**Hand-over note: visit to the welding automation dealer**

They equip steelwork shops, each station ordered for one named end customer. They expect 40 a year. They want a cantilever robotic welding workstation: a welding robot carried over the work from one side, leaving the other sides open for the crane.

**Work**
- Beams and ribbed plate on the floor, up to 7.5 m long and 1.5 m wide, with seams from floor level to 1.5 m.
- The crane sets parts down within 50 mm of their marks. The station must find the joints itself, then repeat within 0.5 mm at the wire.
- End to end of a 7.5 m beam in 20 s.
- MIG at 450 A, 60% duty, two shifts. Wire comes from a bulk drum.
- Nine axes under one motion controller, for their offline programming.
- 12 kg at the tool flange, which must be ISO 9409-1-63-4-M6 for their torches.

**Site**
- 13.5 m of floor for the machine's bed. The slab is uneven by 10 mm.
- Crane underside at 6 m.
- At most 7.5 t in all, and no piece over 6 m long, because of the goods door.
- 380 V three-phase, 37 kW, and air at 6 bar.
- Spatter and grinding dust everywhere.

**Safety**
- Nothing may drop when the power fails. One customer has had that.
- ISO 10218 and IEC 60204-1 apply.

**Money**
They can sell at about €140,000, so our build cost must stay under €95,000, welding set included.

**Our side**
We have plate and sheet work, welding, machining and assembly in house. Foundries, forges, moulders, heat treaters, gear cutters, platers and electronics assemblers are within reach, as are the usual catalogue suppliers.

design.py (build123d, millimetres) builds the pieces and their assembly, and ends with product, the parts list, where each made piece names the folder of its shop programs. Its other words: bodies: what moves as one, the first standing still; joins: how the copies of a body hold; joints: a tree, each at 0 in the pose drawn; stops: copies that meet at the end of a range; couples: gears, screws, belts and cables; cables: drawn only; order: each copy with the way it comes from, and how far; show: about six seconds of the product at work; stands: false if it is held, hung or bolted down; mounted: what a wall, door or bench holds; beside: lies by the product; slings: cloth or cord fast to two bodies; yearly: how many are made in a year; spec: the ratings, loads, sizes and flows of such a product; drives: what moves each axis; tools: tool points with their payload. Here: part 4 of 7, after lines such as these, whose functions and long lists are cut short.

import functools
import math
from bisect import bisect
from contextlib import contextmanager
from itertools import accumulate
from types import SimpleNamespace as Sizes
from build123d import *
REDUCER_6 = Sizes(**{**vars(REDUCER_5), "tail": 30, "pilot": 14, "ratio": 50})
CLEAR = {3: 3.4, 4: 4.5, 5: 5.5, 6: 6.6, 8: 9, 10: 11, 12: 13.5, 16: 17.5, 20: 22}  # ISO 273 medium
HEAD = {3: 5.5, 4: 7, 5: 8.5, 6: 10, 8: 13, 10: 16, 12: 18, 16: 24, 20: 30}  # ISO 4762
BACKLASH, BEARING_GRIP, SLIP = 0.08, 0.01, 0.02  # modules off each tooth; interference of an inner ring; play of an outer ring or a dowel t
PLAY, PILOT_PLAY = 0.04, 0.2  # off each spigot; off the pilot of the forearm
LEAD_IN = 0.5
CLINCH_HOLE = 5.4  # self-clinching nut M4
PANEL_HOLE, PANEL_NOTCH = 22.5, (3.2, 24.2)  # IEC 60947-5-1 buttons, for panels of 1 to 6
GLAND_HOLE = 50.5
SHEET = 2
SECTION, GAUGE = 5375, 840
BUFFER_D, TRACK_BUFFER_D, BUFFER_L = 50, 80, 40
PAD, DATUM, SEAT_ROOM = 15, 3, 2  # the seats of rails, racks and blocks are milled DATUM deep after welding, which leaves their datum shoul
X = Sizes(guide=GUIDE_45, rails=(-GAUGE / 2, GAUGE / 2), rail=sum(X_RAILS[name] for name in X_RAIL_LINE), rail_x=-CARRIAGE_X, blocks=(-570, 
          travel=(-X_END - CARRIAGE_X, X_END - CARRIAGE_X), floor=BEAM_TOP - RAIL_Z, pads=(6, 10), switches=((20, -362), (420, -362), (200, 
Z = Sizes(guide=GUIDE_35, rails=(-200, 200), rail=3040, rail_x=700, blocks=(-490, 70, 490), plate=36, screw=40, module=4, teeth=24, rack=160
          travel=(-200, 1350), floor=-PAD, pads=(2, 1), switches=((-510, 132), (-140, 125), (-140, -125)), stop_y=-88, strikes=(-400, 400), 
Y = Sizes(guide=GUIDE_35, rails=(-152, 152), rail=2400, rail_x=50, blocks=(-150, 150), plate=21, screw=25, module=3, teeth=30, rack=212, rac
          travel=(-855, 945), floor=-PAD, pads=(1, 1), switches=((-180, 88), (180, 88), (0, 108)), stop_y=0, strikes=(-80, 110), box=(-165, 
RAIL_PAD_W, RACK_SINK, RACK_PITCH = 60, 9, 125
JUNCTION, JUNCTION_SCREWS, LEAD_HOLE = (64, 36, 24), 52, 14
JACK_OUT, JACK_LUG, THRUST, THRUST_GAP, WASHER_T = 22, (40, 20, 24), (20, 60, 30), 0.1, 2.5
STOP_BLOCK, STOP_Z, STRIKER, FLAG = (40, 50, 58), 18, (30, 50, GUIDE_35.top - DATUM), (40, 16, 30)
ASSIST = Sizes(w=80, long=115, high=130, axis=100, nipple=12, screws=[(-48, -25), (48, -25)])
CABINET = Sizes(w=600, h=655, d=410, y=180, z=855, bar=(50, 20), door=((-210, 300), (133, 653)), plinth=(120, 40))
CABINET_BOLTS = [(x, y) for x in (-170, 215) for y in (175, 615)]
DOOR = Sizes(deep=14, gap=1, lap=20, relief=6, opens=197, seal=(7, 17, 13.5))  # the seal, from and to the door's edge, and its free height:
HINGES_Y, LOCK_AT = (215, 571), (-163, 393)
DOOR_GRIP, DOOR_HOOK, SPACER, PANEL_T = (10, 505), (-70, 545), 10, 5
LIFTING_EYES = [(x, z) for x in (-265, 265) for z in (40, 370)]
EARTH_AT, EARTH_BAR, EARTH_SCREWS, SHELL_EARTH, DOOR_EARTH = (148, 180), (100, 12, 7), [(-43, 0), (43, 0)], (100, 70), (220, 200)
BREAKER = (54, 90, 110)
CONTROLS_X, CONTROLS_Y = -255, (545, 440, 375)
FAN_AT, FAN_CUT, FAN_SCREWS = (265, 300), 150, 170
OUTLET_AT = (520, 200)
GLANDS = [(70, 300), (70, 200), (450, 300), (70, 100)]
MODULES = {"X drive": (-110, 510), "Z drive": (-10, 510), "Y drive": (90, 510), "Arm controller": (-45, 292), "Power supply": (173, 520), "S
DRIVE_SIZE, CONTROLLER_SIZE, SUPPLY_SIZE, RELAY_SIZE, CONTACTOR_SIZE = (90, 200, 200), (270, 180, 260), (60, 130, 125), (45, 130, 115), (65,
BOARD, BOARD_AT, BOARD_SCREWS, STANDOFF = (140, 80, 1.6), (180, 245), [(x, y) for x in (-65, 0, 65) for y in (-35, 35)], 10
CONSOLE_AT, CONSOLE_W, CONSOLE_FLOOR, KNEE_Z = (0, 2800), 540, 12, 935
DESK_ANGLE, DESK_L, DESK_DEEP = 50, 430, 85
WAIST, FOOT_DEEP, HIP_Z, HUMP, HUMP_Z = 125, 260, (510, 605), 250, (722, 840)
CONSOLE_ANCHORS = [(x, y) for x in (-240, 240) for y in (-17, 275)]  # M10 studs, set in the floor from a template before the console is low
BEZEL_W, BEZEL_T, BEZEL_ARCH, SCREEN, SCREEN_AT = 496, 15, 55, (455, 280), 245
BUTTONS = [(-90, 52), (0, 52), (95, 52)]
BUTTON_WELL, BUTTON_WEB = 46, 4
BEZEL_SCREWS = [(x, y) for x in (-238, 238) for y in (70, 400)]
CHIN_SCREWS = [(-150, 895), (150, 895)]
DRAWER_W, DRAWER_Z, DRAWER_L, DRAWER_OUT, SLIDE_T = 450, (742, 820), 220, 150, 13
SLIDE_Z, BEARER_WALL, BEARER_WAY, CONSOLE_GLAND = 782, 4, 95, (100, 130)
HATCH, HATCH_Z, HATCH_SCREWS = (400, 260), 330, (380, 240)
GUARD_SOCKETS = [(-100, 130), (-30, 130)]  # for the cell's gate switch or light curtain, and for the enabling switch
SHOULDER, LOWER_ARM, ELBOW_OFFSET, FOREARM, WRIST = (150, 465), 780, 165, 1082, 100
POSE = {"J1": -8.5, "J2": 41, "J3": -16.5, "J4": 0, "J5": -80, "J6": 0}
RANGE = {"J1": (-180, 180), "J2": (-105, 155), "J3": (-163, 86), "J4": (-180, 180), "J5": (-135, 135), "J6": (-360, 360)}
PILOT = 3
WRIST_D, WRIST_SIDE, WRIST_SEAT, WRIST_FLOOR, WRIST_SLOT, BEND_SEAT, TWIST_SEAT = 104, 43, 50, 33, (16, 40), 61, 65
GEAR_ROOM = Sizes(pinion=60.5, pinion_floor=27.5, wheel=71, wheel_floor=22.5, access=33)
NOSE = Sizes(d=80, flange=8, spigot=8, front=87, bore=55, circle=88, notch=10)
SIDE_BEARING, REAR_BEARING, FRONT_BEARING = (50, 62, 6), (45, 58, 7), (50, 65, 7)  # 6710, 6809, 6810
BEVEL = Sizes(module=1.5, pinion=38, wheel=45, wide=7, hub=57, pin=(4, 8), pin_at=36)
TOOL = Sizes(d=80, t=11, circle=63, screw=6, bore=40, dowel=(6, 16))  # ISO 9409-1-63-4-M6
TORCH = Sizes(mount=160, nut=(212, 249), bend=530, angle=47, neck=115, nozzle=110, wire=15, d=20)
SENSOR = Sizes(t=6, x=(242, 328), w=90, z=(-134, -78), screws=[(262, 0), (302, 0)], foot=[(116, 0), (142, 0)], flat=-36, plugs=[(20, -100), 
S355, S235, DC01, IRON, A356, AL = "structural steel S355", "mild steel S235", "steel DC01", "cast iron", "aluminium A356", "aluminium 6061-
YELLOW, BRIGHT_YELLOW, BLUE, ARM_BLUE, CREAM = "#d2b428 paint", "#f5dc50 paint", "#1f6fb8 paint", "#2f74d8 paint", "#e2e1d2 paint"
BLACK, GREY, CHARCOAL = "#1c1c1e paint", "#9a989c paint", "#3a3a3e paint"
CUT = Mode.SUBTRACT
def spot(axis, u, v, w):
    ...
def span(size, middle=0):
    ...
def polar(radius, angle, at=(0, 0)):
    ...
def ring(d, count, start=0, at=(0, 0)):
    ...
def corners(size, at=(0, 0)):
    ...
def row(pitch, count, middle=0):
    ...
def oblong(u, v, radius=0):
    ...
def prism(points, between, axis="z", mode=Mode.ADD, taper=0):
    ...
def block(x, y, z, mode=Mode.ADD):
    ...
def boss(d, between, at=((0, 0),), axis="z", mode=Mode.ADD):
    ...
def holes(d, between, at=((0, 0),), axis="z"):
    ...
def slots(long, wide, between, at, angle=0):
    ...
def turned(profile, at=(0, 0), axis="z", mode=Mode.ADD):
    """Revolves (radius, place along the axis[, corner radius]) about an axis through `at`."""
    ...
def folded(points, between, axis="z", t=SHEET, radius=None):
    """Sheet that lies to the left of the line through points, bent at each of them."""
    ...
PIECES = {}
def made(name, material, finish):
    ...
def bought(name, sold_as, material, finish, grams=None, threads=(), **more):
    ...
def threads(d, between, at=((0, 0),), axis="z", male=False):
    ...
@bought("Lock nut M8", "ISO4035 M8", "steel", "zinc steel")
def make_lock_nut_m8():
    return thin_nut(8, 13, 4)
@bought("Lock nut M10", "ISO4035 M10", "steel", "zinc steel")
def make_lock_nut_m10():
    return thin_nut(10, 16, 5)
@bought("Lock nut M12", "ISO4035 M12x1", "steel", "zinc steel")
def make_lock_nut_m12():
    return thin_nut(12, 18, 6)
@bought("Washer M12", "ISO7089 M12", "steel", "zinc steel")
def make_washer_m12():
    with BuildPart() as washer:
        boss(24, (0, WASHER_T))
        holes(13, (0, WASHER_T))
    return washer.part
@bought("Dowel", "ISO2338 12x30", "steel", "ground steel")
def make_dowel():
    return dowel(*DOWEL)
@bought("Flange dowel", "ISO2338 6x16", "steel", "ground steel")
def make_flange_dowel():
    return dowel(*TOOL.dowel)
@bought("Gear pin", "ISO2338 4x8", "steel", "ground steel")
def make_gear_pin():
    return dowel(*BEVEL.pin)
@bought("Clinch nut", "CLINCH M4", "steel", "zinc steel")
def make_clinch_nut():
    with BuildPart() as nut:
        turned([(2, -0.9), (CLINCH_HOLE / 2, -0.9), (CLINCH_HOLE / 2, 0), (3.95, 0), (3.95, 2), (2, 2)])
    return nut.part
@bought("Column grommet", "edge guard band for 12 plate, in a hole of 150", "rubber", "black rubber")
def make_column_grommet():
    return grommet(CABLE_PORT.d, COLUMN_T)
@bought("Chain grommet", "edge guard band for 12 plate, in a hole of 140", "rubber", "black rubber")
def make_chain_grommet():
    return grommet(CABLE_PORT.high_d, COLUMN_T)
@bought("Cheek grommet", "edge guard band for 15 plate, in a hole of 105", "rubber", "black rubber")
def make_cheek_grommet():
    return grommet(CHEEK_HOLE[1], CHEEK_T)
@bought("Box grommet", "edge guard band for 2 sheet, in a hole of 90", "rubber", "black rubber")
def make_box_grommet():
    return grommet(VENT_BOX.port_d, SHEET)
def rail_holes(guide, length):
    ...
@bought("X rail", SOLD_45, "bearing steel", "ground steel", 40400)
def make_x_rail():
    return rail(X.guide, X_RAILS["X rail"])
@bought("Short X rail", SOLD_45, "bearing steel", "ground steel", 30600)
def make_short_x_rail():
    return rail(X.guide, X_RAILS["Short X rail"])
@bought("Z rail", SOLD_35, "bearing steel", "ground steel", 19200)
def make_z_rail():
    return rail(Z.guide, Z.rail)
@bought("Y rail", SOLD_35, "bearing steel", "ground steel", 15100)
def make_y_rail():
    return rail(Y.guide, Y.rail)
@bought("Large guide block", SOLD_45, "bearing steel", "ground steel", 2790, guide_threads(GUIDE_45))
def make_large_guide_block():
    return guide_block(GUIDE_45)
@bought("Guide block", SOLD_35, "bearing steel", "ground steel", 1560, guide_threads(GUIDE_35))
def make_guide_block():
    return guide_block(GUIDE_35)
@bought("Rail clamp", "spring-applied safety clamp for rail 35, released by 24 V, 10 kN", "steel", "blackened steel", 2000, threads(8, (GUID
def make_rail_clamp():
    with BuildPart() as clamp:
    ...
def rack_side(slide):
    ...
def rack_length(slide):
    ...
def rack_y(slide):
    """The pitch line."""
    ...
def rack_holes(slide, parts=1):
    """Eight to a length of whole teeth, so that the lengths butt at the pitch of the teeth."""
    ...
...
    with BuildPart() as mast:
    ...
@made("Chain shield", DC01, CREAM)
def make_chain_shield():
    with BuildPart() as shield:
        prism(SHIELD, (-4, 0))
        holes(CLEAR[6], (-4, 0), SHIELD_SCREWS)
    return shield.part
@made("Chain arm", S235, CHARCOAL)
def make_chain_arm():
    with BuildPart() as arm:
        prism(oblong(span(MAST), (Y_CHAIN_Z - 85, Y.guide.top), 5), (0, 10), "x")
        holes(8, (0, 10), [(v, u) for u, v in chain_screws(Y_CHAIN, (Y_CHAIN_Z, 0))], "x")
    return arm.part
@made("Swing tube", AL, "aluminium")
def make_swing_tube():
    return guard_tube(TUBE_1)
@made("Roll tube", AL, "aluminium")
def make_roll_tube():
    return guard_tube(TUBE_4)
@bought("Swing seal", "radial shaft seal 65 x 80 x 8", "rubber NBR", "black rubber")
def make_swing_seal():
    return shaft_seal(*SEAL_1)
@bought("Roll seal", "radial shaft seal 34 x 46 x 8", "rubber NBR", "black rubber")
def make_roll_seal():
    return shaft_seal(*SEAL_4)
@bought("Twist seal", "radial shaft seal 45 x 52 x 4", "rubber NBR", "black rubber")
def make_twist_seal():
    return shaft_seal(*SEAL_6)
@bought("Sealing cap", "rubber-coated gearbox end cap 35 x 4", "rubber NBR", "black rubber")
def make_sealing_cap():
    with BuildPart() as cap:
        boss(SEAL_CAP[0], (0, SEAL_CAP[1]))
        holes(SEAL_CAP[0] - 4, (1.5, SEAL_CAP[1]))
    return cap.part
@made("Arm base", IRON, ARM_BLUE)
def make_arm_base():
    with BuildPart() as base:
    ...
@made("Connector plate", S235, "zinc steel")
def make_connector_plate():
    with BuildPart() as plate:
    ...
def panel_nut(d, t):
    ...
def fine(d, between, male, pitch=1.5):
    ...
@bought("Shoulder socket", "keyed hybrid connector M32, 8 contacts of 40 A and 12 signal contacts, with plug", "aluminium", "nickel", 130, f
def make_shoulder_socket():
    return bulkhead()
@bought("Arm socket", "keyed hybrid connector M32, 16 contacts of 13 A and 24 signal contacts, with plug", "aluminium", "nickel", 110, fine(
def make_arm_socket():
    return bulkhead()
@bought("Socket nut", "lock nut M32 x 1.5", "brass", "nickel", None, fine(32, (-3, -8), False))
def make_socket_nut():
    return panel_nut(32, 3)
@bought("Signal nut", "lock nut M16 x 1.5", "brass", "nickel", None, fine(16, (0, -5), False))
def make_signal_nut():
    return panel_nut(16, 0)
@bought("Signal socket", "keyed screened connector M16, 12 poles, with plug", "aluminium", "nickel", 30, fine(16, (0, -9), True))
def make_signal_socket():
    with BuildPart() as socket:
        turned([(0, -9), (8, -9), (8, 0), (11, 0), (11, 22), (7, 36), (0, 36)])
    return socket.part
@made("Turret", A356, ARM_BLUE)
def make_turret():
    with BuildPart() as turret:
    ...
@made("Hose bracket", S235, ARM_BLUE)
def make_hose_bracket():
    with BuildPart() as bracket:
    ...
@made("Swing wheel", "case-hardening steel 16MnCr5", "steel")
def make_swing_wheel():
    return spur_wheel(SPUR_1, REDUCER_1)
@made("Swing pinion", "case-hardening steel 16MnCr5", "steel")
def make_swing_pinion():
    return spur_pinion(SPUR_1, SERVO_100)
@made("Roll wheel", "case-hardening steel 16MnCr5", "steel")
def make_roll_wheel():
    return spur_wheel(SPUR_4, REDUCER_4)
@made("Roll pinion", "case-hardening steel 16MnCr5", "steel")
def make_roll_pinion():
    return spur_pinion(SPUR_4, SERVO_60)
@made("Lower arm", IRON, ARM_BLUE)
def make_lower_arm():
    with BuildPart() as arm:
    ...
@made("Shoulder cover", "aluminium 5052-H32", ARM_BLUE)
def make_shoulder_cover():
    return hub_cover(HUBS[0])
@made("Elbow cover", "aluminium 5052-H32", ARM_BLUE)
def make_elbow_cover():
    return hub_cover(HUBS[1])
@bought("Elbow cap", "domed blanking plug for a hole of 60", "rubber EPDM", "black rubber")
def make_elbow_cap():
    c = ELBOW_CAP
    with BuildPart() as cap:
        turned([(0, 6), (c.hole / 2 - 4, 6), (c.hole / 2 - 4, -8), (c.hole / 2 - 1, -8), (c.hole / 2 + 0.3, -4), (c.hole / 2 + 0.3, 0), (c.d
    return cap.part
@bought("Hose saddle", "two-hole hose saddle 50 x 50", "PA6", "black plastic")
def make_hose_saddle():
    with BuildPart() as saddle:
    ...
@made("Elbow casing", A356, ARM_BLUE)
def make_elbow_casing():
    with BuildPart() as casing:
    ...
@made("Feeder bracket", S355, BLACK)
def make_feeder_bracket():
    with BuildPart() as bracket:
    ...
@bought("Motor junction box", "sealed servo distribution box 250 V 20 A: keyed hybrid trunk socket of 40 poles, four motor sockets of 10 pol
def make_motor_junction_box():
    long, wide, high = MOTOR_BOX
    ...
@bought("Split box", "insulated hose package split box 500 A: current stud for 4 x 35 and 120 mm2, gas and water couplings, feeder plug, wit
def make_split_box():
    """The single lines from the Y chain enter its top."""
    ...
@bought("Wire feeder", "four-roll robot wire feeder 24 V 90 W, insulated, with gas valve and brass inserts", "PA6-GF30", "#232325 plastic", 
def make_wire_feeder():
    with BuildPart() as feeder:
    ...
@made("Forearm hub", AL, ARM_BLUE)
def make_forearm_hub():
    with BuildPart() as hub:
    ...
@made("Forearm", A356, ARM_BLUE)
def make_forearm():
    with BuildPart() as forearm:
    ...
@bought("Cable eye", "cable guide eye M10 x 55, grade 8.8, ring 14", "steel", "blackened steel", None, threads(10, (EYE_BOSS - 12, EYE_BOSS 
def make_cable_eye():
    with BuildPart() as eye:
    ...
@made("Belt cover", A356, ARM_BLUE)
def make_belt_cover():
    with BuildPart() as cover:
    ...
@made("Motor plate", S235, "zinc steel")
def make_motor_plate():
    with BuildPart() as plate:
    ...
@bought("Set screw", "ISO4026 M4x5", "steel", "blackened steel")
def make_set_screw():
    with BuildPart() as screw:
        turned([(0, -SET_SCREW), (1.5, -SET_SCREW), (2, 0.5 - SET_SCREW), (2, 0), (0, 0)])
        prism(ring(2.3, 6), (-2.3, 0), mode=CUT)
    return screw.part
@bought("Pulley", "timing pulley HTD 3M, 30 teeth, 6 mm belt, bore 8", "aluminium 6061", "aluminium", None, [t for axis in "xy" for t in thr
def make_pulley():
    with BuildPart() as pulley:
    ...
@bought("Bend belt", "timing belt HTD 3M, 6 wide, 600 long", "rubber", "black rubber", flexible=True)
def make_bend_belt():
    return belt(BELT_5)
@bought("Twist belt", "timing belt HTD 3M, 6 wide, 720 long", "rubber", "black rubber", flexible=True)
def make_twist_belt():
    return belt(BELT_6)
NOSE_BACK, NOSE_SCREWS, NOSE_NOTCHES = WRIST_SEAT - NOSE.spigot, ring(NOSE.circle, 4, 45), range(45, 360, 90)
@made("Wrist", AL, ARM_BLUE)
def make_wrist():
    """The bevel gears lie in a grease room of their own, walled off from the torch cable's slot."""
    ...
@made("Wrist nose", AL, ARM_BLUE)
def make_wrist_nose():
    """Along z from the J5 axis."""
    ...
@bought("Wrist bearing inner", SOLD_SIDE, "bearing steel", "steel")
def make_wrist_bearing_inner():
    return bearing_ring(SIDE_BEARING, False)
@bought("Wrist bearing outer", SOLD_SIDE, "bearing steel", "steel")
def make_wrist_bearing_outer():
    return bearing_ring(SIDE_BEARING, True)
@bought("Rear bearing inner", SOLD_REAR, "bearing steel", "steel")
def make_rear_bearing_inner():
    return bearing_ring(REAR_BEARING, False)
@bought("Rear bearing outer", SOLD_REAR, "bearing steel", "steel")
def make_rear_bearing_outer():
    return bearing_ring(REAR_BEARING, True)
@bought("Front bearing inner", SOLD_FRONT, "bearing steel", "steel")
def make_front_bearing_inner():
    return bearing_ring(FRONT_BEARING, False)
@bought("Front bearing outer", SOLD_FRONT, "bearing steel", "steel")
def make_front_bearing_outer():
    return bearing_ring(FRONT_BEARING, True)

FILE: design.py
def bevel_teeth(teeth, mate, first=0):
    """A bevel gear about z with its apex at the origin: the root cone and the tapered teeth, one of them at the angle `first`."""
    m, r, back = BEVEL.module, BEVEL.module * teeth / 2, BEVEL.module * mate / 2
    cone = math.hypot(r, back)
    small = 1 - BEVEL.wide / cone
    on_back = lambda rise: (r + rise * m * back / cone, back - rise * m * r / cone)
    root = on_back(-1.25)
    turned([(0, small * root[1]), (small * root[0], small * root[1]), root, (root[0], root[1] + 1), (0, root[1] + 1)])
    flank = [(-1.5, 1.1), (0, 0.77), (1, 0.37)]
    heel = [(on_back(rise)[0], side * half * m, on_back(rise)[1]) for side in (1, -1) for rise, half in flank[::side]]
    tooth = Solid.make_loft([Wire.make_polygon([Vector(p) * f for p in heel]) for f in (small + 0.02, 0.99)], ruled=True)
    add([tooth.rotate(Axis.Z, first + 360 * k / teeth) for k in range(teeth)])


TWIST_FACE = TWIST_SEAT - REDUCER_6.face
PINION_FLOOR = TWIST_FACE - 8


@bought("Bevel pinion", "hardened and lapped bevel gear module 1.5, 38 teeth, flange hub", "steel", "steel")
def make_bevel_pinion():
    shoulder = WRIST_SIDE - SIDE_BEARING[2]
    with BuildPart() as pinion:
        bevel_teeth(BEVEL.pinion, BEVEL.wheel)
        boss(SIDE_BEARING[0] + 4, (shoulder - 2, shoulder))
        boss(SIDE_BEARING[0] + BEARING_GRIP, (shoulder, TWIST_FACE))
        boss(REDUCER_6.pilot - PLAY, (TWIST_FACE, TWIST_FACE + PILOT - 0.5))
        holes(GEAR_ROOM.access + 3, (0, PINION_FLOOR))
        holes(CLEAR[REDUCER_6.out_screw], (0, TWIST_FACE), ring(REDUCER_6.out_circle, REDUCER_6.out_count))
    return pinion.part


@bought("Bevel wheel", "hardened and lapped bevel gear module 1.5, 45 teeth, bore 45 with two pin holes", "steel", "steel")
def make_bevel_wheel():
    with BuildPart() as wheel:
        bevel_teeth(BEVEL.wheel, BEVEL.pinion, 90 + 180 / BEVEL.wheel)
        boss(BEVEL.hub, (30, NOSE_BACK - 1))
        boss(REAR_BEARING[0] + 4, (30, NOSE_BACK))
        holes(REAR_BEARING[0], (0, NOSE_BACK))
        holes(BEVEL.pin[0], span(BEVEL.hub), [(0, BEVEL.pin_at)], "x")
    return wheel.part


TOOL_DOWEL = (-TOOL.circle / 2, 0)


@made("Tool flange", "steel C45", "blackened steel")
def make_tool_flange():
    """The hollow spindle of J6, along z from the J5 axis. Its bore is the tool's pilot, and is flared where the torch cable enters."""
    bore, mouth, back = TOOL.bore / 2, WRIST_SLOT[0] - 1, WRIST - TOOL.t
    sleeve, rear, front = (REAR_BEARING[0] - SLIP) / 2, (REAR_BEARING[0] + BEARING_GRIP) / 2, (FRONT_BEARING[0] + BEARING_GRIP) / 2
    with BuildPart() as flange:
        turned([(bore + 1.5, mouth), (sleeve - 0.5, mouth), (sleeve, mouth + 1.5), (sleeve, NOSE_BACK - 1), (rear, NOSE_BACK), (rear, NOSE.front - FRONT_BEARING[2] - 4), (front, NOSE.front - FRONT_BEARING[2]),
                (front, NOSE.front), (front + 2, NOSE.front), (front + 2, back), (TOOL.d / 2, back), (TOOL.d / 2, WRIST), (bore + LEAD_IN, WRIST), (bore, WRIST - LEAD_IN), (bore, mouth + 6), (bore + 0.6, mouth + 1.2)])
        holes(TOOL.screw, (back, WRIST), ring(TOOL.circle, 4, 45))
        holes(TOOL.dowel[0], (back, WRIST), [TOOL_DOWEL])
        holes(BEVEL.pin[0], span(BEVEL.hub), [(0, BEVEL.pin_at)], "x")
    return flange.part


SOLD_TORCH = "water-cooled robot MIG torch 500 A, long neck, on a collision sensor with endless rotary coupling"
TORCH_END = polar(TORCH.neck, TORCH.angle, (TORCH.bend, 0))


@bought("Collision sensor", SOLD_TORCH, "aluminium", "aluminium", 650, threads(5, (SENSOR.flat, SENSOR.flat + 12), SENSOR.foot))
def make_collision_sensor():
    with BuildPart() as mount:
        turned([(17, WRIST - 4), ((TOOL.bore - PLAY) / 2, WRIST - 4), ((TOOL.bore - PLAY) / 2, WRIST), (TOOL.d / 2, WRIST), (TOOL.d / 2, TORCH.mount, 2), (14, TORCH.mount)], axis="x")
        block((WRIST, TORCH.mount), span(TOOL.d), (-TOOL.d, SENSOR.flat), CUT)
        holes(CLEAR[TOOL.screw], (WRIST, TORCH.mount), ring(TOOL.circle, 4, 45), "x")
        holes(HEAD[TOOL.screw] + 0.5, (WRIST + 10, TORCH.mount), ring(TOOL.circle, 4, 45), "x")
        holes(TOOL.dowel[0] + SLIP, (WRIST, WRIST + 8), [(0, TOOL.circle / 2)], "x")
        holes(5, (SENSOR.flat, SENSOR.flat + 12), SENSOR.foot)
    return mount.part


@bought("Torch body", SOLD_TORCH, "PA6-GF30", "black plastic", 150)
def make_torch_body():
    with BuildPart() as grip:
        turned([(0, TORCH.mount), (26, TORCH.mount), (26, TORCH.mount + 16, 3), (19, TORCH.nut[0]), (0, TORCH.nut[0])], axis="x")
    return grip.part


@bought("Torch nut", SOLD_TORCH, "aluminium", "#d8322c paint", 120)
def make_torch_nut():
    with BuildPart() as nut:
        turned([(0, TORCH.nut[0]), (22, TORCH.nut[0], 4), (22, TORCH.nut[1], 8), (0, TORCH.nut[1])], axis="x")
    return nut.part


@bought("Torch neck", SOLD_TORCH, "brass", "#d9d0cc paint", 700)
def make_torch_neck():
    with BuildPart() as neck:
        with BuildLine(Plane.XZ) as path:
            FilletPolyline((TORCH.nut[1], 0), (TORCH.bend, 0), TORCH_END, radius=70)
        with BuildSketch(Plane.YZ.offset(TORCH.nut[1])):
            Circle(TORCH.d / 2)
        sweep(path=path.wire())
    return neck.part


@bought("Gas nozzle", SOLD_TORCH, "copper", "#4a4038 paint", 200)
def make_gas_nozzle():
    with BuildPart() as nozzle:
        end = TORCH.nozzle
        turned([(0, 0), (13, 0), (13, end - 30), (9.5, end), (8, end), (8, end - 35), (3, end - 35), (3, end - 2), (0.6, end - 2), (0.6, end + TORCH.wire), (0, end + TORCH.wire)], axis="x")
    return nozzle.part


@made("Sensor bracket", "aluminium 5052-H32", "aluminium")
def make_sensor_bracket():
    with BuildPart() as bracket:
        folded([(SENSOR.x[1] - 12, SENSOR.z[1] + SENSOR.t), (SENSOR.x[0] - 45, SENSOR.z[1] + SENSOR.t), (TORCH.mount + 5, SENSOR.flat), (WRIST + 4, SENSOR.flat)], span(SENSOR.w - 4), "y", SENSOR.t)
        holes(CLEAR[5], (SENSOR.z[1], SENSOR.flat), SENSOR.foot + SENSOR.screws)
    return bracket.part


# The arm points the seam finder at each joint and measures it before the arc is struck; while it welds, the arc itself is tracked.
SOLD_SENSOR = "laser seam finder 24 V 6 W, range 350 to 700, Ethernet, with spatter shield"


@bought("Seam sensor", SOLD_SENSOR, "aluminium", BLACK, 600, threads(5, (SENSOR.z[1], SENSOR.z[1] - 12), SENSOR.screws))
def make_seam_sensor():
    (x0, x1), (z0, z1), (d, long) = SENSOR.x, SENSOR.z, SENSOR.plug
    with BuildPart() as sensor:
        prism(oblong(SENSOR.x, span(SENSOR.w), 10), SENSOR.z)
        chamfer(sensor.edges().group_by(Axis.Z)[0], 4)
        prism(oblong((x0 + 22, x1 - 22), span(SENSOR.w - 36), 4), (z0, z0 + 1.5), mode=CUT)
        turned([(0, x0), (d / 2, x0), (d / 2, x0 - 22), (d / 2 + 3, x0 - 22), (d / 2 + 3, x0 - 40), (d / 2 - 2, x0 - long), (0, x0 - long)], SENSOR.plugs[0], "x")
        boss(12, (x0 - 22, x0), SENSOR.plugs[1:], "x")
        holes(24, (x1 - 3, x1), [(y, sum(SENSOR.z) / 2 + 8) for y in span(44)], "x")  # laser and camera
        holes(5, (z1 - 12, z1), SENSOR.screws)
    return sensor.part


@bought("Spatter shield", SOLD_SENSOR, "brass", "brass")
def make_spatter_shield():
    with BuildPart() as shield:
        folded([(SENSOR.x[1], SENSOR.z[0] + 22), (SENSOR.x[1], SENSOR.z[0] + 4), (SENSOR.x[1] + 20, SENSOR.z[0] + 4)], span(26, 22), "y")
    return shield.part


# ---- Control cabinet
def notch(between, at=(0, 0)):
    """Keeps a rotary switch from turning in its hole."""
    block(span(PANEL_NOTCH[0], at[0]), (at[1], at[1] + PANEL_NOTCH[1] - PANEL_HOLE / 2), between, CUT)


@made("Cabinet back", DC01, CHARCOAL)
def make_cabinet_back():
    with BuildPart() as back:
        folded([(-CABINET.w / 2, CABINET.d), (-CABINET.w / 2, 0), (CABINET.w / 2, 0), (CABINET.w / 2, CABINET.d)], (SHEET, CABINET.h - SHEET), "y")
        side, (high, back_by) = (CABINET.w / 2 - SHEET, CABINET.w / 2), CABINET.plinth
        prism([(0, CABINET.d - back_by), (high, CABINET.d - back_by, 2 * SHEET), (high, CABINET.d - SHEET), (high + SHEET, CABINET.d), (0, CABINET.d)], span(CABINET.w), "x", CUT)  # the plinth stands back
        holes(CLEAR[10], (0, SHEET), CABINET_BOLTS)
        holes(GLAND_HOLE, side, GLANDS, "x")
        for at, wall in ((FAN_AT, side), (OUTLET_AT, (-side[0], -side[1]))):
            prism(oblong(span(FAN_CUT, at[0]), span(FAN_CUT, at[1]), 4), wall, "x", CUT)
            holes(CLINCH_HOLE, wall, corners((FAN_SCREWS, FAN_SCREWS), at), "x")
    return back.part


@made("Cabinet lid", DC01, CHARCOAL)
def make_cabinet_lid():
    with BuildPart() as lid:
        prism(oblong(span(CABINET.w), (0, CABINET.d), 2), (0, SHEET), "y")
        holes(CLEAR[8], (0, SHEET), LIFTING_EYES, "y")
    return lid.part


@made("Cabinet floor", DC01, CHARCOAL)
def make_cabinet_floor():
    with BuildPart() as floor:
        prism(oblong(span(CABINET.w), (0, CABINET.d - CABINET.plinth[1]), 2), (0, SHEET), "y")
    return floor.part


@bought("Lifting eye", "eye bolt DIN580 M8, 140 kg, steel C15E, zinc-plated", "forged steel C15E", "zinc steel", 47, threads(8, (-13, 0), male=True))
def make_lifting_eye():
    with BuildPart() as eye:
        turned([(0, -13), (4, -13), (4, 0), (10, 0), (10, 2.7), (2.2, 6), (0, 6)])
        with Locations(Pos(0, 0, 18.5) * Rot(90, 0, 0)):
            Torus(14, 4)
    return eye.part


def in_door(by, radius):
    """An outline that lies so far inside the door's."""
    return oblong(*[(low + by, high - by) for low, high in CABINET.door], radius)


@made("Cabinet front", DC01, BLACK)
def make_cabinet_front():
    high, back_by = CABINET.plinth
    with BuildPart() as front:
        folded([(0, -back_by), (high, -back_by), (high, 0), (CABINET.h, 0)], span(CABINET.w), "x")
        prism(in_door(DOOR.lap, 8), (0, SHEET), mode=CUT)
        holes(PANEL_HOLE, (0, SHEET), [(CONTROLS_X, y) for y in CONTROLS_Y])
        notch((0, SHEET), (CONTROLS_X, CONTROLS_Y[0]))
    return front.part


@made("Cabinet door", DC01, GREY)
def make_cabinet_door():
    """A tray, folded on all four sides."""
    inside = (DOOR.deep - SHEET, DOOR.deep)
    with BuildPart() as door:
        for (low, high), (start, end), axis in zip(CABINET.door, CABINET.door[::-1], "yx"):
            folded([(low + SHEET, DOOR.gap), (low + SHEET, inside[0]), (high - SHEET, inside[0]), (high - SHEET, DOOR.gap)], (start + DOOR.relief, end - DOOR.relief), axis)
        holes(PANEL_HOLE, inside, [DOOR_GRIP, DOOR_HOOK])
        with BuildSketch(Plane.XY.offset(inside[0])):
            with Locations(LOCK_AT):  # for the barrel of the cam lock, with its two flats
                Circle((CAM_LOCK_D + 0.2) / 2)
                Rectangle(2 * CAM_LOCK_D, CAM_LOCK_FLAT + 0.2, mode=Mode.INTERSECT)
        extrude(amount=SHEET, mode=CUT)
    return door.part


@bought("Door seal", "self-adhesive hollow door seal 10 x 13.5, vulcanised into a frame", "rubber EPDM", "black rubber", 130)
def make_door_seal():
    outer, inner, high = DOOR.seal
    between = (DOOR.deep - SHEET - high, DOOR.deep - SHEET)
    with BuildPart() as seal:
        prism(in_door(outer, 14), between)
        prism(in_door(inner, 6), between, mode=CUT)
    return seal.part


SOLD_HINGE, SOLD_LOCK = "weld-on bullet hinge 12 x 60, 30 kg a pair", "cam lock 19 x 16, ramped cam 35, 2 keys, keyed alike"
WELD_ON_HINGE_L = 60  # length
WELD_ON_HINGE_D = 12  # barrel diameter
WELD_ON_HINGE_PIN = 7  # pin diameter
WELD_ON_HINGE_LIFT = 22  # height that the door lifts to come off
WELD_ON_HINGE_RING = 1  # thickness of the brass ring between the halves
WELD_ON_HINGE_NIPPLE = 0  # 1 if the upper half has a grease nipple M6, else 0

def weld_on_hinge_helper(side):
    """Half a barrel with its rounded end; side -1 is the lower half."""
    long = (WELD_ON_HINGE_L - WELD_ON_HINGE_RING) / 2
    with BuildPart() as half:
        with Locations(Location((0, side * (WELD_ON_HINGE_L - long) / 2, WELD_ON_HINGE_D / 2), (90, 0, 0))):
            Cylinder(WELD_ON_HINGE_D / 2, long)
        fillet(half.edges().filter_by(GeomType.CIRCLE).sort_by(lambda e: side * e.center().Y)[-1], WELD_ON_HINGE_D * 0.36)
    return half.part


@bought("Weld on hinge lower half", SOLD_HINGE, S235, CHARCOAL, 31.8)
def make_weld_on_hinge_lower_half():
    with BuildPart() as half:
        add(weld_on_hinge_helper(-1))
        with Locations(Location((0, (WELD_ON_HINGE_LIFT - WELD_ON_HINGE_RING) / 2, WELD_ON_HINGE_D / 2), (90, 0, 0))):
            Cylinder(WELD_ON_HINGE_PIN / 2, WELD_ON_HINGE_LIFT + WELD_ON_HINGE_RING)
        chamfer(half.edges().filter_by(GeomType.CIRCLE).sort_by(Axis.Y)[-1], WELD_ON_HINGE_PIN * 0.15)
    return half.part


@bought("Weld on hinge upper half", SOLD_HINGE, S235, GREY, 18.6)
def make_weld_on_hinge_upper_half():
    with BuildPart() as half:
        add(weld_on_hinge_helper(1))
        with Locations(Location((0, WELD_ON_HINGE_LIFT / 2, WELD_ON_HINGE_D / 2), (90, 0, 0))):
            Cylinder(WELD_ON_HINGE_PIN / 2 + 0.1, WELD_ON_HINGE_LIFT + 2, mode=Mode.SUBTRACT)
        if WELD_ON_HINGE_NIPPLE:
            with Locations((0, WELD_ON_HINGE_L / 4, WELD_ON_HINGE_D - 0.5)):
                Cylinder(3.8, 3.5, align=(Align.CENTER, Align.CENTER, Align.MIN))
                Cylinder(2.2, 8, align=(Align.CENTER, Align.CENTER, Align.MIN))
                with Locations((0, 0, 7)):
                    Cylinder(3.2, 2.5, align=(Align.CENTER, Align.CENTER, Align.MIN))
                Cylinder(1, 20, mode=Mode.SUBTRACT)  # the grease's way to the pin
    return half.part


@bought("Weld on hinge ring", SOLD_HINGE, "brass", "brass", 0.63)
def make_weld_on_hinge_ring():
    with BuildPart() as ring:
        with Locations(Location((0, 0, WELD_ON_HINGE_D / 2), (90, 0, 0))):
            Cylinder(WELD_ON_HINGE_D / 2, WELD_ON_HINGE_RING - 0.04)
            Cylinder(WELD_ON_HINGE_PIN / 2 + 0.1, WELD_ON_HINGE_RING, mode=Mode.SUBTRACT)
    return ring.part


CAM_LOCK_D = 19  # barrel's thread
CAM_LOCK_FLAT = 16  # barrel across its two flats
CAM_LOCK_L = 16  # barrel length under the head
CAM_LOCK_HEAD = 23  # head diameter
CAM_LOCK_HEADH = 2.5  # head height
CAM_LOCK_PLUG = 13  # plug diameter
CAM_LOCK_AF = 22  # nut across flats
CAM_LOCK_NUT = 3  # nut thickness
CAM_LOCK_DOOR = 2  # door thickness that the nut is drawn for
CAM_LOCK_CAM = 35  # cam length from the plug's axis
CAM_LOCK_CAMW = 16  # cam width
CAM_LOCK_CAMT = 3  # cam thickness
CAM_LOCK_RAMP = (5.5, 2.2)  # lead-in on both edges of the cam, which draws the door onto its seal
CAM_LOCK_SCREW = 8  # cam screw's head, across flats
CAM_LOCK_KEYW = 7.5  # key blade width
CAM_LOCK_KEYL = 16  # key blade length in the plug


@bought("Cam lock barrel", SOLD_LOCK, "zinc die-cast", "chrome", 17.6, fine(CAM_LOCK_D, (0, -CAM_LOCK_L), True, 1))
def make_cam_lock_barrel():
    with BuildPart() as barrel:
        Cylinder(CAM_LOCK_D / 2, CAM_LOCK_L, align=(Align.CENTER, Align.CENTER, Align.MAX))
        Box(CAM_LOCK_D, CAM_LOCK_FLAT, 2 * CAM_LOCK_L, mode=Mode.INTERSECT)
        Cylinder(CAM_LOCK_HEAD / 2, CAM_LOCK_HEADH, align=(Align.CENTER, Align.CENTER, Align.MIN))
        chamfer(barrel.edges().group_by(Axis.Z)[-1], 0.4 * CAM_LOCK_HEADH)
        Cylinder(CAM_LOCK_PLUG / 2 + 0.05, 3 * CAM_LOCK_L, mode=Mode.SUBTRACT)
    return barrel.part


@bought("Cam lock plug", SOLD_LOCK, "zinc die-cast", "zinc steel", 22.5)
def make_cam_lock_plug():
    root = -CAM_LOCK_L - 0.2  # the cam's near side
    with BuildPart() as plug:
        with Locations((0, 0, CAM_LOCK_HEADH)):
            Cylinder(CAM_LOCK_PLUG / 2, CAM_LOCK_HEADH + CAM_LOCK_L + 0.2, align=(Align.CENTER, Align.CENTER, Align.MAX))
            Box(2.3, CAM_LOCK_KEYW + 0.3, 2 * CAM_LOCK_KEYL + 1, mode=Mode.SUBTRACT)  # keyway
        with BuildSketch(Plane.XY.offset(root - CAM_LOCK_CAMT)):
            Circle(CAM_LOCK_CAMW / 2)
            Rectangle(CAM_LOCK_CAM, CAM_LOCK_CAMW, align=(Align.MIN, Align.CENTER))
        extrude(amount=CAM_LOCK_CAMT)
        fillet(plug.edges().filter_by(Axis.Z).group_by(Axis.X)[-1], 3)
        for side in (-1, 1):
            edge = side * CAM_LOCK_CAMW / 2
            prism([(edge, root), (edge - side * CAM_LOCK_RAMP[0], root), (edge, root - CAM_LOCK_RAMP[1])], (CAM_LOCK_CAMW, CAM_LOCK_CAM), "x", CUT)
        with BuildSketch(Plane.XY.offset(root - 5.5)):
            RegularPolygon(CAM_LOCK_SCREW / 2, 6, major_radius=False)
        extrude(amount=5.5 - CAM_LOCK_CAMT)  # the cam's screw
    return plug.part


@bought("Cam lock nut", SOLD_LOCK, "steel", "zinc steel", 3.2, fine(CAM_LOCK_D, (-CAM_LOCK_DOOR, -CAM_LOCK_DOOR - CAM_LOCK_NUT), False, 1))
def make_cam_lock_nut():
    with BuildPart() as nut:
        with BuildSketch(Plane.XY.offset(-CAM_LOCK_DOOR - CAM_LOCK_NUT)):
            RegularPolygon(CAM_LOCK_AF / 2, 6, major_radius=False)
            Circle(CAM_LOCK_D / 2 + 0.05, mode=Mode.SUBTRACT)
        extrude(amount=CAM_LOCK_NUT)
    return nut.part


@made("Cabinet bar", S235, BLUE)
def make_cabinet_bar():
    with BuildPart() as bar:
        block((-220, 265), span(CABINET.bar[0]), (-CABINET.bar[1], 0))
        holes(10, (-CABINET.bar[1], 0), [(x, 0) for x, _ in CABINET_BOLTS[::2]])
    return bar.part


def ears(size, at=(0, 0)):
    return [(at[0], y) for y in span(size[1] + 14, at[1])]


BOARD_POSTS = [(BOARD_AT[0] + x, BOARD_AT[1] + y) for x, y in BOARD_SCREWS]
FITTED = [("Servo drive", DRIVE_SIZE, [MODULES[k + " drive"] for k in "XZY"]), ("Arm controller", CONTROLLER_SIZE, [MODULES["Arm controller"]]), ("Power supply", SUPPLY_SIZE, [MODULES["Power supply"]]),
          ("Safety relay", RELAY_SIZE, [MODULES["Safety relay"]]), ("Contactor", CONTACTOR_SIZE, [MODULES["Contactor"], MODULES["Second contactor"]])]


@made("Mounting plate", S235, "zinc steel")
def make_mounting_plate():
    with BuildPart() as plate:
        prism(in_door(DOOR.lap + 3, 8), (0, PANEL_T))
        holes(CLEAR[10], (0, PANEL_T), CABINET_BOLTS)
        holes(5, (0, PANEL_T), [p for _, size, places in FITTED for at in places for p in ears(size, at)] + [(EARTH_AT[0] + x, EARTH_AT[1]) for x, _ in EARTH_SCREWS])
        holes(3, (0, PANEL_T), BOARD_POSTS)
    return plate.part


@bought("Earth bar", "earth terminal bar, twelve ways of 10 mm2", "brass", "brass")
def make_earth_bar():
    with BuildPart() as bar:
        block(span(EARTH_BAR[0]), span(EARTH_BAR[1]), (0, EARTH_BAR[2]))
        holes(CLEAR[5], (0, EARTH_BAR[2]), EARTH_SCREWS)
    return bar.part


@made("Plate spacer", S235, "zinc steel")
def make_plate_spacer():
    with BuildPart() as spacer:
        boss(30, (0, SPACER))
        holes(CLEAR[10], (0, SPACER))
    return spacer.part


def module(size):
    """A case with two fixing ears, a terminal strip and cooling slots"""
    w, h, d = size
    with BuildPart() as case:
        block(span(w), span(h + 28), (0, 3))
        block(span(w), span(h), (0, d))
        block(span(w - 12), (-h / 2, 22 - h / 2), (d - 18, d), CUT)
        for x in row(w / 5, 4):
            block(span(4, x), (h / 2 - 3, h / 2), (20, d - 20), CUT)
        holes(CLEAR[5], (0, 3), ears(size))
    return case.part


@bought("Servo drive", "servo drive 400 V 5.5 kW, 17 A, 42 A peak, EtherCAT, 24 V logic, safe torque off, brake output, braking resistor, earth terminal", "PC-ABS V0", "dark grey plastic", 4200)
def make_servo_drive():
    return module(DRIVE_SIZE)


@bought("Arm controller", "motion controller with six-axis servo amplifier, 200 V in, 7 kW, safe torque off, brake outputs, EtherCAT, Ethernet, CANopen", "aluminium", "aluminium", 14000)
def make_arm_controller():
    return module(CONTROLLER_SIZE)


@bought("Power supply", "power supply 400 V to 24 V 20 A, fused", "aluminium", "aluminium", 1200)
def make_power_supply():
    return module(SUPPLY_SIZE)


@bought("Safety relay", "safety relay 24 V: two-channel inputs for stop buttons, guard and enabling switch, instant and delayed contacts, monitored reset", "PA6 V0", "yellow plastic", 450)
def make_safety_relay():
    return module(RELAY_SIZE)


@bought("Contactor", "contactor 400 V 40 A, coil 24 V", "PA6 V0", "grey plastic", 900)
def make_contactor():
    return module(CONTACTOR_SIZE)


@made("Interface board", "FR4", "green")
def make_interface_board():
    with BuildPart() as board:
        prism(oblong(span(BOARD[0]), span(BOARD[1])), (0, BOARD[2]))
        holes(3.2, (0, BOARD[2]), BOARD_SCREWS)
    return board.part


@bought("Board post", "hexagon spacer M3 x 10, male and female", "brass", "nickel", None, threads(3, (0, -5), male=True) + threads(3, (STANDOFF, 3)))
def make_board_post():
    with BuildPart() as post:
        prism(ring(6.3, 6), (0, STANDOFF))
        boss(3, (-5, 0))
        holes(3, (3, STANDOFF))
    return post.part


def filter_grille(deep):
    with BuildPart() as grille:
        prism(oblong(span(190), span(190), 6), (0, 16))
        block(span(FAN_CUT - 4), span(FAN_CUT - 4), (-deep, 0))
        slots(150, 7, (10, 16), [(x, 0) for x in row(15, 10)], 90)
        holes(CLEAR[4], (0, 16), corners((FAN_SCREWS, FAN_SCREWS)))
    return grille.part


@bought("Filter fan", "filter fan 24 V 8 W, 190 square", "ABS V0", "#d4d6e0 plastic", 900)
def make_filter_fan():
    return filter_grille(40)


@bought("Outlet filter", "cabinet outlet grille with filter mat, 190 square", "ABS V0", "#d4d6e0 plastic", 300)
def make_outlet_filter():
    return filter_grille(8)


@bought("Cable gland", "cable gland M50 x 1.5", "PA6", "black plastic", None, fine(50, (0, -12), True))
def make_cable_gland():
    with BuildPart() as gland:
        turned([(20, -12), (25, -12), (25, 0), (30, 0), (30, 24, 6), (20, 28)])
    return gland.part


@bought("Gland nut", "lock nut M50 x 1.5", "PA6", "black plastic", None, fine(50, (-SHEET, -SHEET - 5), False))
def make_gland_nut():
    return panel_nut(50, SHEET)


@bought("Button nut", "lock nut M22 x 1.5", "PA6", "black plastic", None, fine(22, (0, -5), False))
def make_button_nut():
    return panel_nut(22, 0)


BARREL = [(0, -48), (9, -48), (9, -13), (11, -13), (11, 0)]
BARREL_THREAD = fine(22, (0, -13), True)


def push_button():
    with BuildPart() as button:
        turned([*BARREL, (15, 0), (15, 9, 2), (11.5, 9), (11.5, 13, 2), (0, 13)])
    return button.part


@bought("Green button", "push button 22 mm, 24 V, 1 NO", "PA6", "#19b47a plastic", 30, BARREL_THREAD)
def make_green_button():
    return push_button()


@bought("Red button", "push button 22 mm, 24 V, 1 NO, red", "PA6", "#d8322c plastic", 30, BARREL_THREAD)
def make_red_button():
    return push_button()


@bought("Stop button", "emergency stop mushroom 22 mm, 24 V, 2 NC", "PA6", "#d8322c plastic", 55, BARREL_THREAD)
def make_stop_button():
    with BuildPart() as button:
        turned([*BARREL, (15, 0), (15, 10), (10, 10), (10, 18), (20, 18), (20, 32, 8), (0, 32)])
    return button.part


@bought("Stop collar", "yellow backing disc 60 for a 22 mm button", "ABS", "#f2c530 plastic")
def make_stop_collar():
    with BuildPart() as collar:
        boss(60, (0, 2))
        holes(PANEL_HOLE, (0, 2))
        notch((0, 2))
    return collar.part


SOLD_SWITCH = "main switch and circuit breaker 400 V 32 A, 10 kA, with earth terminal and rotary handle, 22 mm fixing"


@bought("Main breaker", SOLD_SWITCH, "PA6 V0", "grey plastic", 420)
def make_main_breaker():
    with BuildPart() as breaker:
        prism(oblong(span(BREAKER[0]), span(BREAKER[1]), 4), (-BREAKER[2], 2 * BARREL[2][1]))
        holes(2 * BARREL[1][0], (BARREL[1][1], BARREL[2][1]))
    return breaker.part


@bought("Main switch", SOLD_SWITCH, "PA6 V0", "#d8322c plastic", 70, BARREL_THREAD)
def make_main_switch():
    with BuildPart() as switch:
        turned([*BARREL, (24, 0), (24, 12, 3), (0, 12)])
        prism(oblong(span(14), span(66), 6), (12, 32))
        block(span(3), (0, 12.6), (-3.8, 0))  # sits in the panel's notch
    return switch.part


@bought("Door grip", "cabinet grip 45 x 75, 22 mm fixing", "PA6", "black plastic", None, fine(22, (0, -12), True))
def make_door_grip():
    with BuildPart() as grip:
        prism(oblong(span(45), span(75), 8), (0, 16))
        prism(oblong(span(29), (-30, 8), 5), (5, 16), mode=CUT)
        boss(22, (-12, 0))
    return grip.part


@bought("Door hook", "round hanger knob 30, 22 mm fixing", "PA6", "black plastic", None, fine(22, (0, -12), True))
def make_door_hook():
    with BuildPart() as hook:
        turned([(0, -12), (11, -12), (11, 0), (15, 0), (15, 3), (7, 6), (7, 14), (15, 17), (15, 22, 3), (0, 22)])
    return hook.part


# ---- Console
DESK_TOP = polar(DESK_L, DESK_ANGLE, (0, KNEE_Z))
DESK_BACK = polar(DESK_DEEP, DESK_ANGLE - 90, DESK_TOP)
CONSOLE_FRONT = [DESK_BACK, DESK_TOP, (0, KNEE_Z), (0, CONSOLE_FLOOR)]
CONSOLE_LOWER = [(FOOT_DEEP, CONSOLE_FLOOR), (FOOT_DEEP, HIP_Z[0]), (WAIST, HIP_Z[1]), (WAIST, HUMP_Z[0]), (HUMP, HUMP_Z[0])]
CONSOLE_UPPER = [(HUMP, HUMP_Z[0] + SHEET), (HUMP, HUMP_Z[1]), (WAIST, HUMP_Z[1]), (WAIST, DESK_BACK[1] - (DESK_BACK[0] - WAIST) * math.tan(math.radians(DESK_ANGLE))), polar(-SHEET, DESK_ANGLE, DESK_BACK)]
DESK = Pos(0, 0, KNEE_Z) * Rot(DESK_ANGLE, 0, 0)
SCREEN_CUT = oblong(span(SCREEN[0] - 35), span(SCREEN[1] - 35, SCREEN_AT), 8)
SCREEN_SCREWS = corners((SCREEN[0] - 16, SCREEN[1] - 16), (0, SCREEN_AT))
CONSOLE_INSIDE = span(CONSOLE_W - 2 * SHEET)
WHITE = "#ecede4 paint"


@made("Console base", S235, WHITE)
def make_console_base():
    with BuildPart() as base:
        prism(oblong(span(CONSOLE_W + 40), (-35, FOOT_DEEP + 30), 12), (0, CONSOLE_FLOOR))
        holes(CLEAR[10], (0, CONSOLE_FLOOR), CONSOLE_ANCHORS)
    return base.part


@made("Console side", DC01, WHITE)
def make_console_side():
    with BuildPart() as side:
        prism([*CONSOLE_LOWER, *CONSOLE_UPPER[1:-1], *CONSOLE_FRONT], span(SHEET), "x")
    return side.part


@made("Console front", DC01, WHITE)
def make_console_front():
    with BuildPart() as openings:
        prism(SCREEN_CUT, span(10))
        boss(BUTTON_WELL, span(10), BUTTONS)
        boss(CLINCH_HOLE, span(10), BEZEL_SCREWS)
    with BuildPart() as front:
        folded(CONSOLE_FRONT, CONSOLE_INSIDE, "x")
        add(DESK * openings.part, mode=CUT)
        prism(oblong(span(DRAWER_W + 20), (DRAWER_Z[0] + 6, DRAWER_Z[1] - 6), 2), (0, SHEET), "y", CUT)
        holes(CLINCH_HOLE, (0, SHEET), CHIN_SCREWS, "y")
    return front.part


@made("Console lower back", DC01, WHITE)
def make_console_lower_back():
    with BuildPart() as back:
        folded(CONSOLE_LOWER, CONSOLE_INSIDE, "x")
        holes(GLAND_HOLE, (FOOT_DEEP - SHEET, FOOT_DEEP), [CONSOLE_GLAND], "y")
        holes(16.5, (FOOT_DEEP - SHEET, FOOT_DEEP), GUARD_SOCKETS, "y")
        prism(oblong(span(HATCH[0] - 40), span(HATCH[1] - 40, HATCH_Z), 10), (FOOT_DEEP - SHEET, FOOT_DEEP), "y", CUT)
        holes(CLINCH_HOLE, (FOOT_DEEP - SHEET, FOOT_DEEP), corners(HATCH_SCREWS, (0, HATCH_Z)), "y")
    return back.part


@made("Console hatch", DC01, WHITE)
def make_console_hatch():
    with BuildPart() as hatch:
        prism(oblong(span(HATCH[0]), span(HATCH[1]), 8), (0, SHEET))
        holes(CLEAR[4], (0, SHEET), corners(HATCH_SCREWS))
        slots(90, 6, (0, SHEET), [(x, y) for x in row(110, 3) for y in row(18, 6)])
    return hatch.part


@made("Console upper back", DC01, WHITE)
def make_console_upper_back():
    with BuildPart() as back:
        folded(CONSOLE_UPPER, CONSOLE_INSIDE, "x")
    return back.part


@made("Bezel", AL, "#45464f paint")
def make_bezel():
    with BuildPart() as bezel:
        half = BEZEL_W / 2
        with BuildSketch() as face:
            with BuildLine():
                Polyline((-half, DESK_L), (-half, 6), (half, 6), (half, DESK_L))
                ThreePointArc((half, DESK_L), (0, DESK_L + BEZEL_ARCH), (-half, DESK_L))
            make_face()
            fillet(face.vertices(), 16)
        extrude(amount=BEZEL_T)
        prism(SCREEN_CUT, (0, BEZEL_T), mode=CUT)
        holes(PANEL_HOLE, (0, BEZEL_T), BUTTONS)
        holes(BUTTON_WELL, (0, BEZEL_T - BUTTON_WEB), BUTTONS)
        holes(4, (0, BEZEL_T), SCREEN_SCREWS)
        holes(CLEAR[4], (0, BEZEL_T), BEZEL_SCREWS)
        holes(8.5, (7, BEZEL_T), BEZEL_SCREWS)
    return bezel.part


@made("Chin panel", AL, "#45464f paint")
def make_chin_panel():
    with BuildPart() as chin:
        prism([(-222, KNEE_Z - 10, 4), (-175, 860, 25), (175, 860, 25), (222, KNEE_Z - 10, 4)], (-BEZEL_T, 0), "y")
        holes(CLEAR[4], (-BEZEL_T, 0), CHIN_SCREWS, "y")
        holes(8.5, (-BEZEL_T, -7), CHIN_SCREWS, "y")
    return chin.part


SOLD_SCREEN = "19 inch touch panel computer 24 V 60 W"


@bought("Panel computer", SOLD_SCREEN, "aluminium", BLACK, 4800)
def make_panel_computer():
    with BuildPart() as computer:
        prism(oblong(span(SCREEN[0]), span(SCREEN[1], SCREEN_AT), 6), (0, 4))
        prism(oblong(span(SCREEN[0] - 38), span(SCREEN[1] - 38, SCREEN_AT), 8), (-50, 0))
        block(span(SCREEN[0] - 40), span(SCREEN[1] - 40, SCREEN_AT), (2, 4), CUT)
        holes(CLEAR[4], (0, 4), SCREEN_SCREWS)
    return computer.part


@bought("Touch glass", SOLD_SCREEN, "glass", "#7f9ba4 paint")
def make_touch_glass():
    with BuildPart() as glass:
        block(span(SCREEN[0] - 43), span(SCREEN[1] - 43, SCREEN_AT), (2, 4))  # bonded in, with room round its edge
    return glass.part


SLIDE_SCREWS, RUNNER_SCREWS = [(y, z) for y in (40, 190) for z in (-17, 17)], [(40, 0), (150, 0)]


@made("Slide bearer", S235, WHITE)
def make_slide_bearer():
    with BuildPart() as bearer:
        wide = CONSOLE_INSIDE[1] - DRAWER_W / 2 - SLIDE_T
        prism(oblong((SLIDE_T, SLIDE_T + wide), span(60), 2 * BEARER_WALL), (10, DRAWER_L), "y")
        prism(oblong((SLIDE_T + BEARER_WALL, SLIDE_T + wide - BEARER_WALL), span(60 - 2 * BEARER_WALL), BEARER_WALL), (10, DRAWER_L), "y", CUT)
        holes(4, (SLIDE_T, SLIDE_T + BEARER_WALL), SLIDE_SCREWS, "x")
        holes(13, span(60), [(SLIDE_T + wide / 2, BEARER_WAY)])
    return bearer.part


SOLD_SLIDE = "ball bearing drawer slide 45 x 210, detachable, with hold-in detent"


@bought("Slide channel", SOLD_SLIDE, "steel", "zinc steel", 160)
def make_slide_channel():
    with BuildPart() as channel:
        block((SLIDE_T - 2, SLIDE_T), (10, DRAWER_L), span(45))
        block((3, SLIDE_T), (10, DRAWER_L), span(24))
        prism([(3, -7.1), (8.1, -10.1), (8.1, 10.1), (3, 7.1)], (10, DRAWER_L), "y", CUT)
        holes(CLEAR[4], (SLIDE_T - 2, SLIDE_T), SLIDE_SCREWS, "x")
    return channel.part


@bought("Slide runner", SOLD_SLIDE, "steel", "zinc steel", 110, threads(4, (0, 7), RUNNER_SCREWS, "x"))
def make_slide_runner():
    with BuildPart() as runner:
        prism([(0, -7), (3, -7), (8, -10), (8, 10), (3, 7), (0, 7)], (10, DRAWER_L), "y")
        holes(4, (0, 7), RUNNER_SCREWS, "x")
    return runner.part


@made("Drawer tray", DC01, WHITE)
def make_drawer_tray():
    with BuildPart() as tray:
        low, high = DRAWER_Z[0] + 10, DRAWER_Z[1] - 15
        folded([(-DRAWER_W / 2, high), (-DRAWER_W / 2, low), (DRAWER_W / 2, low), (DRAWER_W / 2, high)], (-1, DRAWER_L), "y")
        holes(CLEAR[4], span(DRAWER_W), [(y, SLIDE_Z) for y, _ in RUNNER_SCREWS], "x")
    return tray.part


@made("Drawer front", S235, WHITE)
def make_drawer_front():
    with BuildPart() as front:
        prism(oblong(span(DRAWER_W + 26), DRAWER_Z, 4), (-7, -1), "y")
        prism(oblong(span(80), span(18, SLIDE_Z), 8), (-7, -1), "y", CUT)  # finger pull
    return front.part


# ---- Where each copy sits, what it moves with, and the order in which it goes in.
# Screws of the drives and the arm are set with sealing thread locker, and the flanges of the arm's reducers and motors with liquid gasket.
AT, BODIES, JOINS, SLINGS, JOINTS, COUPLES, STOPS, DRIVES, STEPS = {}, {"track": []}, [], [], [], [], [], [], [[]]
UP, DOWN, EAST, WEST, NORTH, SOUTH = (0, 0, 1), (0, 0, -1), (1, 0, 0), (-1, 0, 0), (0, 1, 0), (0, -1, 0)
OVER = Rot(180, 0, 0)
MOTORS, BOXES, SOCKET_TURN = {}, {}, {"X": 90, "Y": 180, "J1": 90, "J2": 180, "J3": 180, "J4": 90, "J6": 180}


def point(frame, p=(0, 0, 0)):
    return [round(c, 3) for c in (frame * Pos(*p)).position]


def heading(frame, way=UP):
    return [round(c, 6) for c in ((frame * Pos(*way)).position - frame.position).normalized()]


def facing(way, u, v, level):
    """A frame on a face that looks that way ("+x" to "-z")."""
    turn = {"+x": (0, 90, 0), "-x": (0, -90, 0), "+y": (-90, 0, 0), "-y": (90, 0, 0), "+z": (0, 0, 0), "-z": (180, 0, 0)}[way]
    return Pos(*spot(way[1], u, v, level)) * Rot(*turn)


def place(name, body_name, at):
    AT.setdefault(name, []).append(at)
    BODIES.setdefault(body_name, []).append(copy := f"{name}-{len(AT[name])}")
    return copy


def step(copies, frame, way, travel, then=()):
    route = {"path": [[travel * c for c in heading(frame, way)], *then]} if then else {"from": heading(frame, way), "travel": travel}
    STEPS[-1].append({"put": list(copies), **(route if STEPS[-1] else {})})
    return copies


def fit_all(name, body_name, places, way=UP, travel=150, then=lambda at: (), **joined):
    """Copies of a piece, which come from `way` in their own frame; then: the further moves out from a place; joined: the kind of join, and the copies it goes to."""
    ways = {}
    for at in places:
        ways.setdefault((tuple(heading(at, way)), tuple(then(at))), []).append(place(name, body_name, at))
    copies = [copy for (direction, moves), alike in ways.items() for copy in step(alike, Pos(), direction, travel, moves)]
    JOINS.extend([copy, other, kind] for kind, others in joined.items() for other in others for copy in copies)
    return copies


def fit(name, body_name, at, way=UP, travel=150, **joined):
    return fit_all(name, body_name, [at], way, travel, **joined)[0]

def screws(d, length, body_name, frame, at, level, way="+z", kind="Screw", **route):
    name = f"{kind} M{d}x{length}"
    PIECES[name] = {"bought": {"Screw": "ISO4762", "Button screw": "ISO7380", "Bolt": "ISO4017"}[kind] + f" M{d}x{length}", "finish": "zinc steel" if kind == "Button screw" else "blackened steel"}
    return fit_all(name, body_name, [frame * facing(way, u, v, level) for u, v in at], UP, length + 2, **route)


def nuts(d, body_name, places, travel=45, **route):
    PIECES[f"Nut M{d}"] = {"bought": f"ISO4032 M{d}", "finish": "blackened steel"}
    return fit_all(f"Nut M{d}", body_name, places, UP, travel, **route)


def moves(frame, *legs):
    return [tuple(round(Vector(leg).length * c, 3) for c in heading(frame, leg)) for leg in legs]


def out_of_beam(at):
    y = at.position.Y
    return [(0, math.copysign(80, y * (abs(y) - GAUGE / 2)), 0), (0, 0, 500)]


def away_from(frame, way, by):
    """Sideways from an axis of the frame."""
    plane = Plane(frame.position, z_dir=heading(frame, way))
    return lambda at: moves(Pos(), tuple((at.position.project_to_plane(plane) - plane.origin).normalized() * by))


@contextmanager
def aside(name, frame, way=UP, travel=300, then=()):
    """Built on the bench, then put in as one."""
    STEPS.append([])
    yield
    steps = STEPS.pop()
    STEPS[-1].append({"group": name, "steps": steps})
    step(["@" + name], frame, way, travel, then)


def clinched(name, body_name, at, seats, way=UP, **joined):
    """A sheet with its nuts pressed in."""
    with aside(name.lower() + " with nuts", at, way, 150):
        sheet = fit(name, body_name, at, **joined)
        fit_all("Clinch nut", body_name, [at * seat_at for seat_at in seats], UP, 5, press=[sheet])
    return sheet


def line_hole(name, body_name, at):
    STEPS[-1].append({"put": [place(name, body_name, at)], "in_place": "opened"})


def hinge(name, on, frame, way=UP, moves=None):
    limits = {"range": [end - POSE[name] for end in RANGE[name]]} if name in RANGE else {}
    JOINTS.append({"name": name, "type": "hinge", "on": on, "moves": moves or name, "at": point(frame), "axis": heading(frame, way), **limits})


def couple(follows, drive, ratio, between, **more):
    COUPLES.append({"follows": follows, "drive": drive, "ratio": ratio, "between": between, **more})


def motor(kind, joint, carrier, frame, turn=0):
    hinge(joint + " rotor", carrier, frame)
    MOTORS[joint] = frame * Rot(0, 0, SOCKET_TURN.get(joint, 0))
    return step([place(kind + " motor", carrier, MOTORS[joint]), place(kind + " rotor", joint + " rotor", frame * Rot(0, 0, turn))], frame, DOWN, 90)


def drive(joint, by, rated, peak, speed, brake=True, **more):
    DRIVES.append({"joint": joint, "by": by, "rated": rated, "peak": peak, "speed": speed, "brake": brake, **more})


def junction_box(body_name, at):
    BOXES[body_name] = at
    fit("Junction box", body_name, at)
    screws(4, 25, body_name, at, junction_screws(), JUNCTION[2] - 4)


def assist_feeder(body_name, at):
    fit("Assist feeder", body_name, at, UP, 450)
    screws(6, 16, body_name, at, ASSIST.screws, 6)


def lay_rails(letter, slide, body_name, frame, lengths):
    """lengths: the piece, its length and the place of its middle."""
    for name, _, x, y in lengths:
        fit(name, body_name, frame * Pos(x, y), UP, 60)
    screws(slide.guide.screw, slide.guide.length, body_name, frame, [(x + u, y) for _, long, x, y in lengths for u, _ in rail_holes(slide.guide, long)], slide.guide.h - slide.guide.sink)
    line = frame * Pos(slide.rack_x, rack_y(slide))
    fit(f"{letter} rack", body_name, line, UP, 60)
    screws(8, 30 if slide is Y else 40, body_name, line, rack_holes(slide), rack_side(slide) - RACK_SINK)


def flags(slide):
    return [Pos(x + ahead, y, slide.floor) for (x, y), ahead in zip(slide.switches, (*slide.travel, -100))]


def rail_pads(slide, y):
    return [Pos(x, y) for x in row(slide.rail / slide.pads[0], slide.pads[0], slide.rail_x)]


def rack_pads(slide):
    return [Pos(x, rack_y(slide)) for x in row(rack_length(slide) / slide.pads[1], slide.pads[1], slide.rack_x)]


def weld_ways(letter, slide, body_name, frame, wall):
    """Pads, flags and stops on the column or the boom, then its rails and rack."""
    for at in (at for y in slide.rails for at in rail_pads(slide, y)):
        fit(f"{letter} rail pad", body_name, frame * at, weld=[wall])
    fit_all(f"{letter} rack pad", body_name, [frame * at for at in rack_pads(slide)], weld=[wall])
    fit_all("Switch flag", body_name, [frame * at for at in flags(slide)], weld=[wall])
    ends = [frame * Pos(end + strike + side * BUFFER_L, slide.stop_y, -PAD) * Rot(0, 0, 90 - 90 * side) for side, end, strike in zip((-1, 1), slide.travel, slide.strikes)]
    fit_all("Stop block", body_name, ends, weld=[wall])
    if slide is Z:  # the rack that carries the boom stands on a block
        fit("Thrust block", body_name, frame * Pos(slide.rack_x - (rack_length(slide) + THRUST[0]) / 2, rack_y(slide) + 4 * slide.module, -PAD), weld=[wall])
    lay_rails(letter, slide, body_name, frame, [(f"{letter} rail", slide.rail, slide.rail_x, y) for y in slide.rails])
    return fit_all("Buffer", body_name, [at * facing("-x", 0, PAD + STOP_Z, 0) for at in ends], UP, 30)


def jack_y(slide):
    return -slide.gearbox.plate[1] / 2 - JACK_OUT


def weld_lugs(letter, slide, body_name, frame, plate, buffers):
    fit("Jack lug", body_name, frame * Pos(slide.drive[0], slide.drive[1] + jack_y(slide), plate_top(slide)), weld=[plate])
    thrust_x = span(slide.gearbox.plate[0] + THRUST[0] + 2 * THRUST_GAP, slide.drive[0])  # tacked against the drive plate over a shim
    fit_all("Thrust block", body_name, [frame * Pos(x, slide.drive[1], plate_top(slide)) for x in thrust_x], weld=[plate])
    meets = [plate] * 2 if slide is X else fit_all("Striker", body_name, [frame * Pos(x - math.copysign(STRIKER[0] / 2, x), slide.stop_y) for x in slide.strikes], DOWN, weld=[plate])
    STOPS.extend({"joint": letter, "at": end, "between": [moving, fixed]} for end, moving, fixed in zip(slide.travel, meets, buffers))
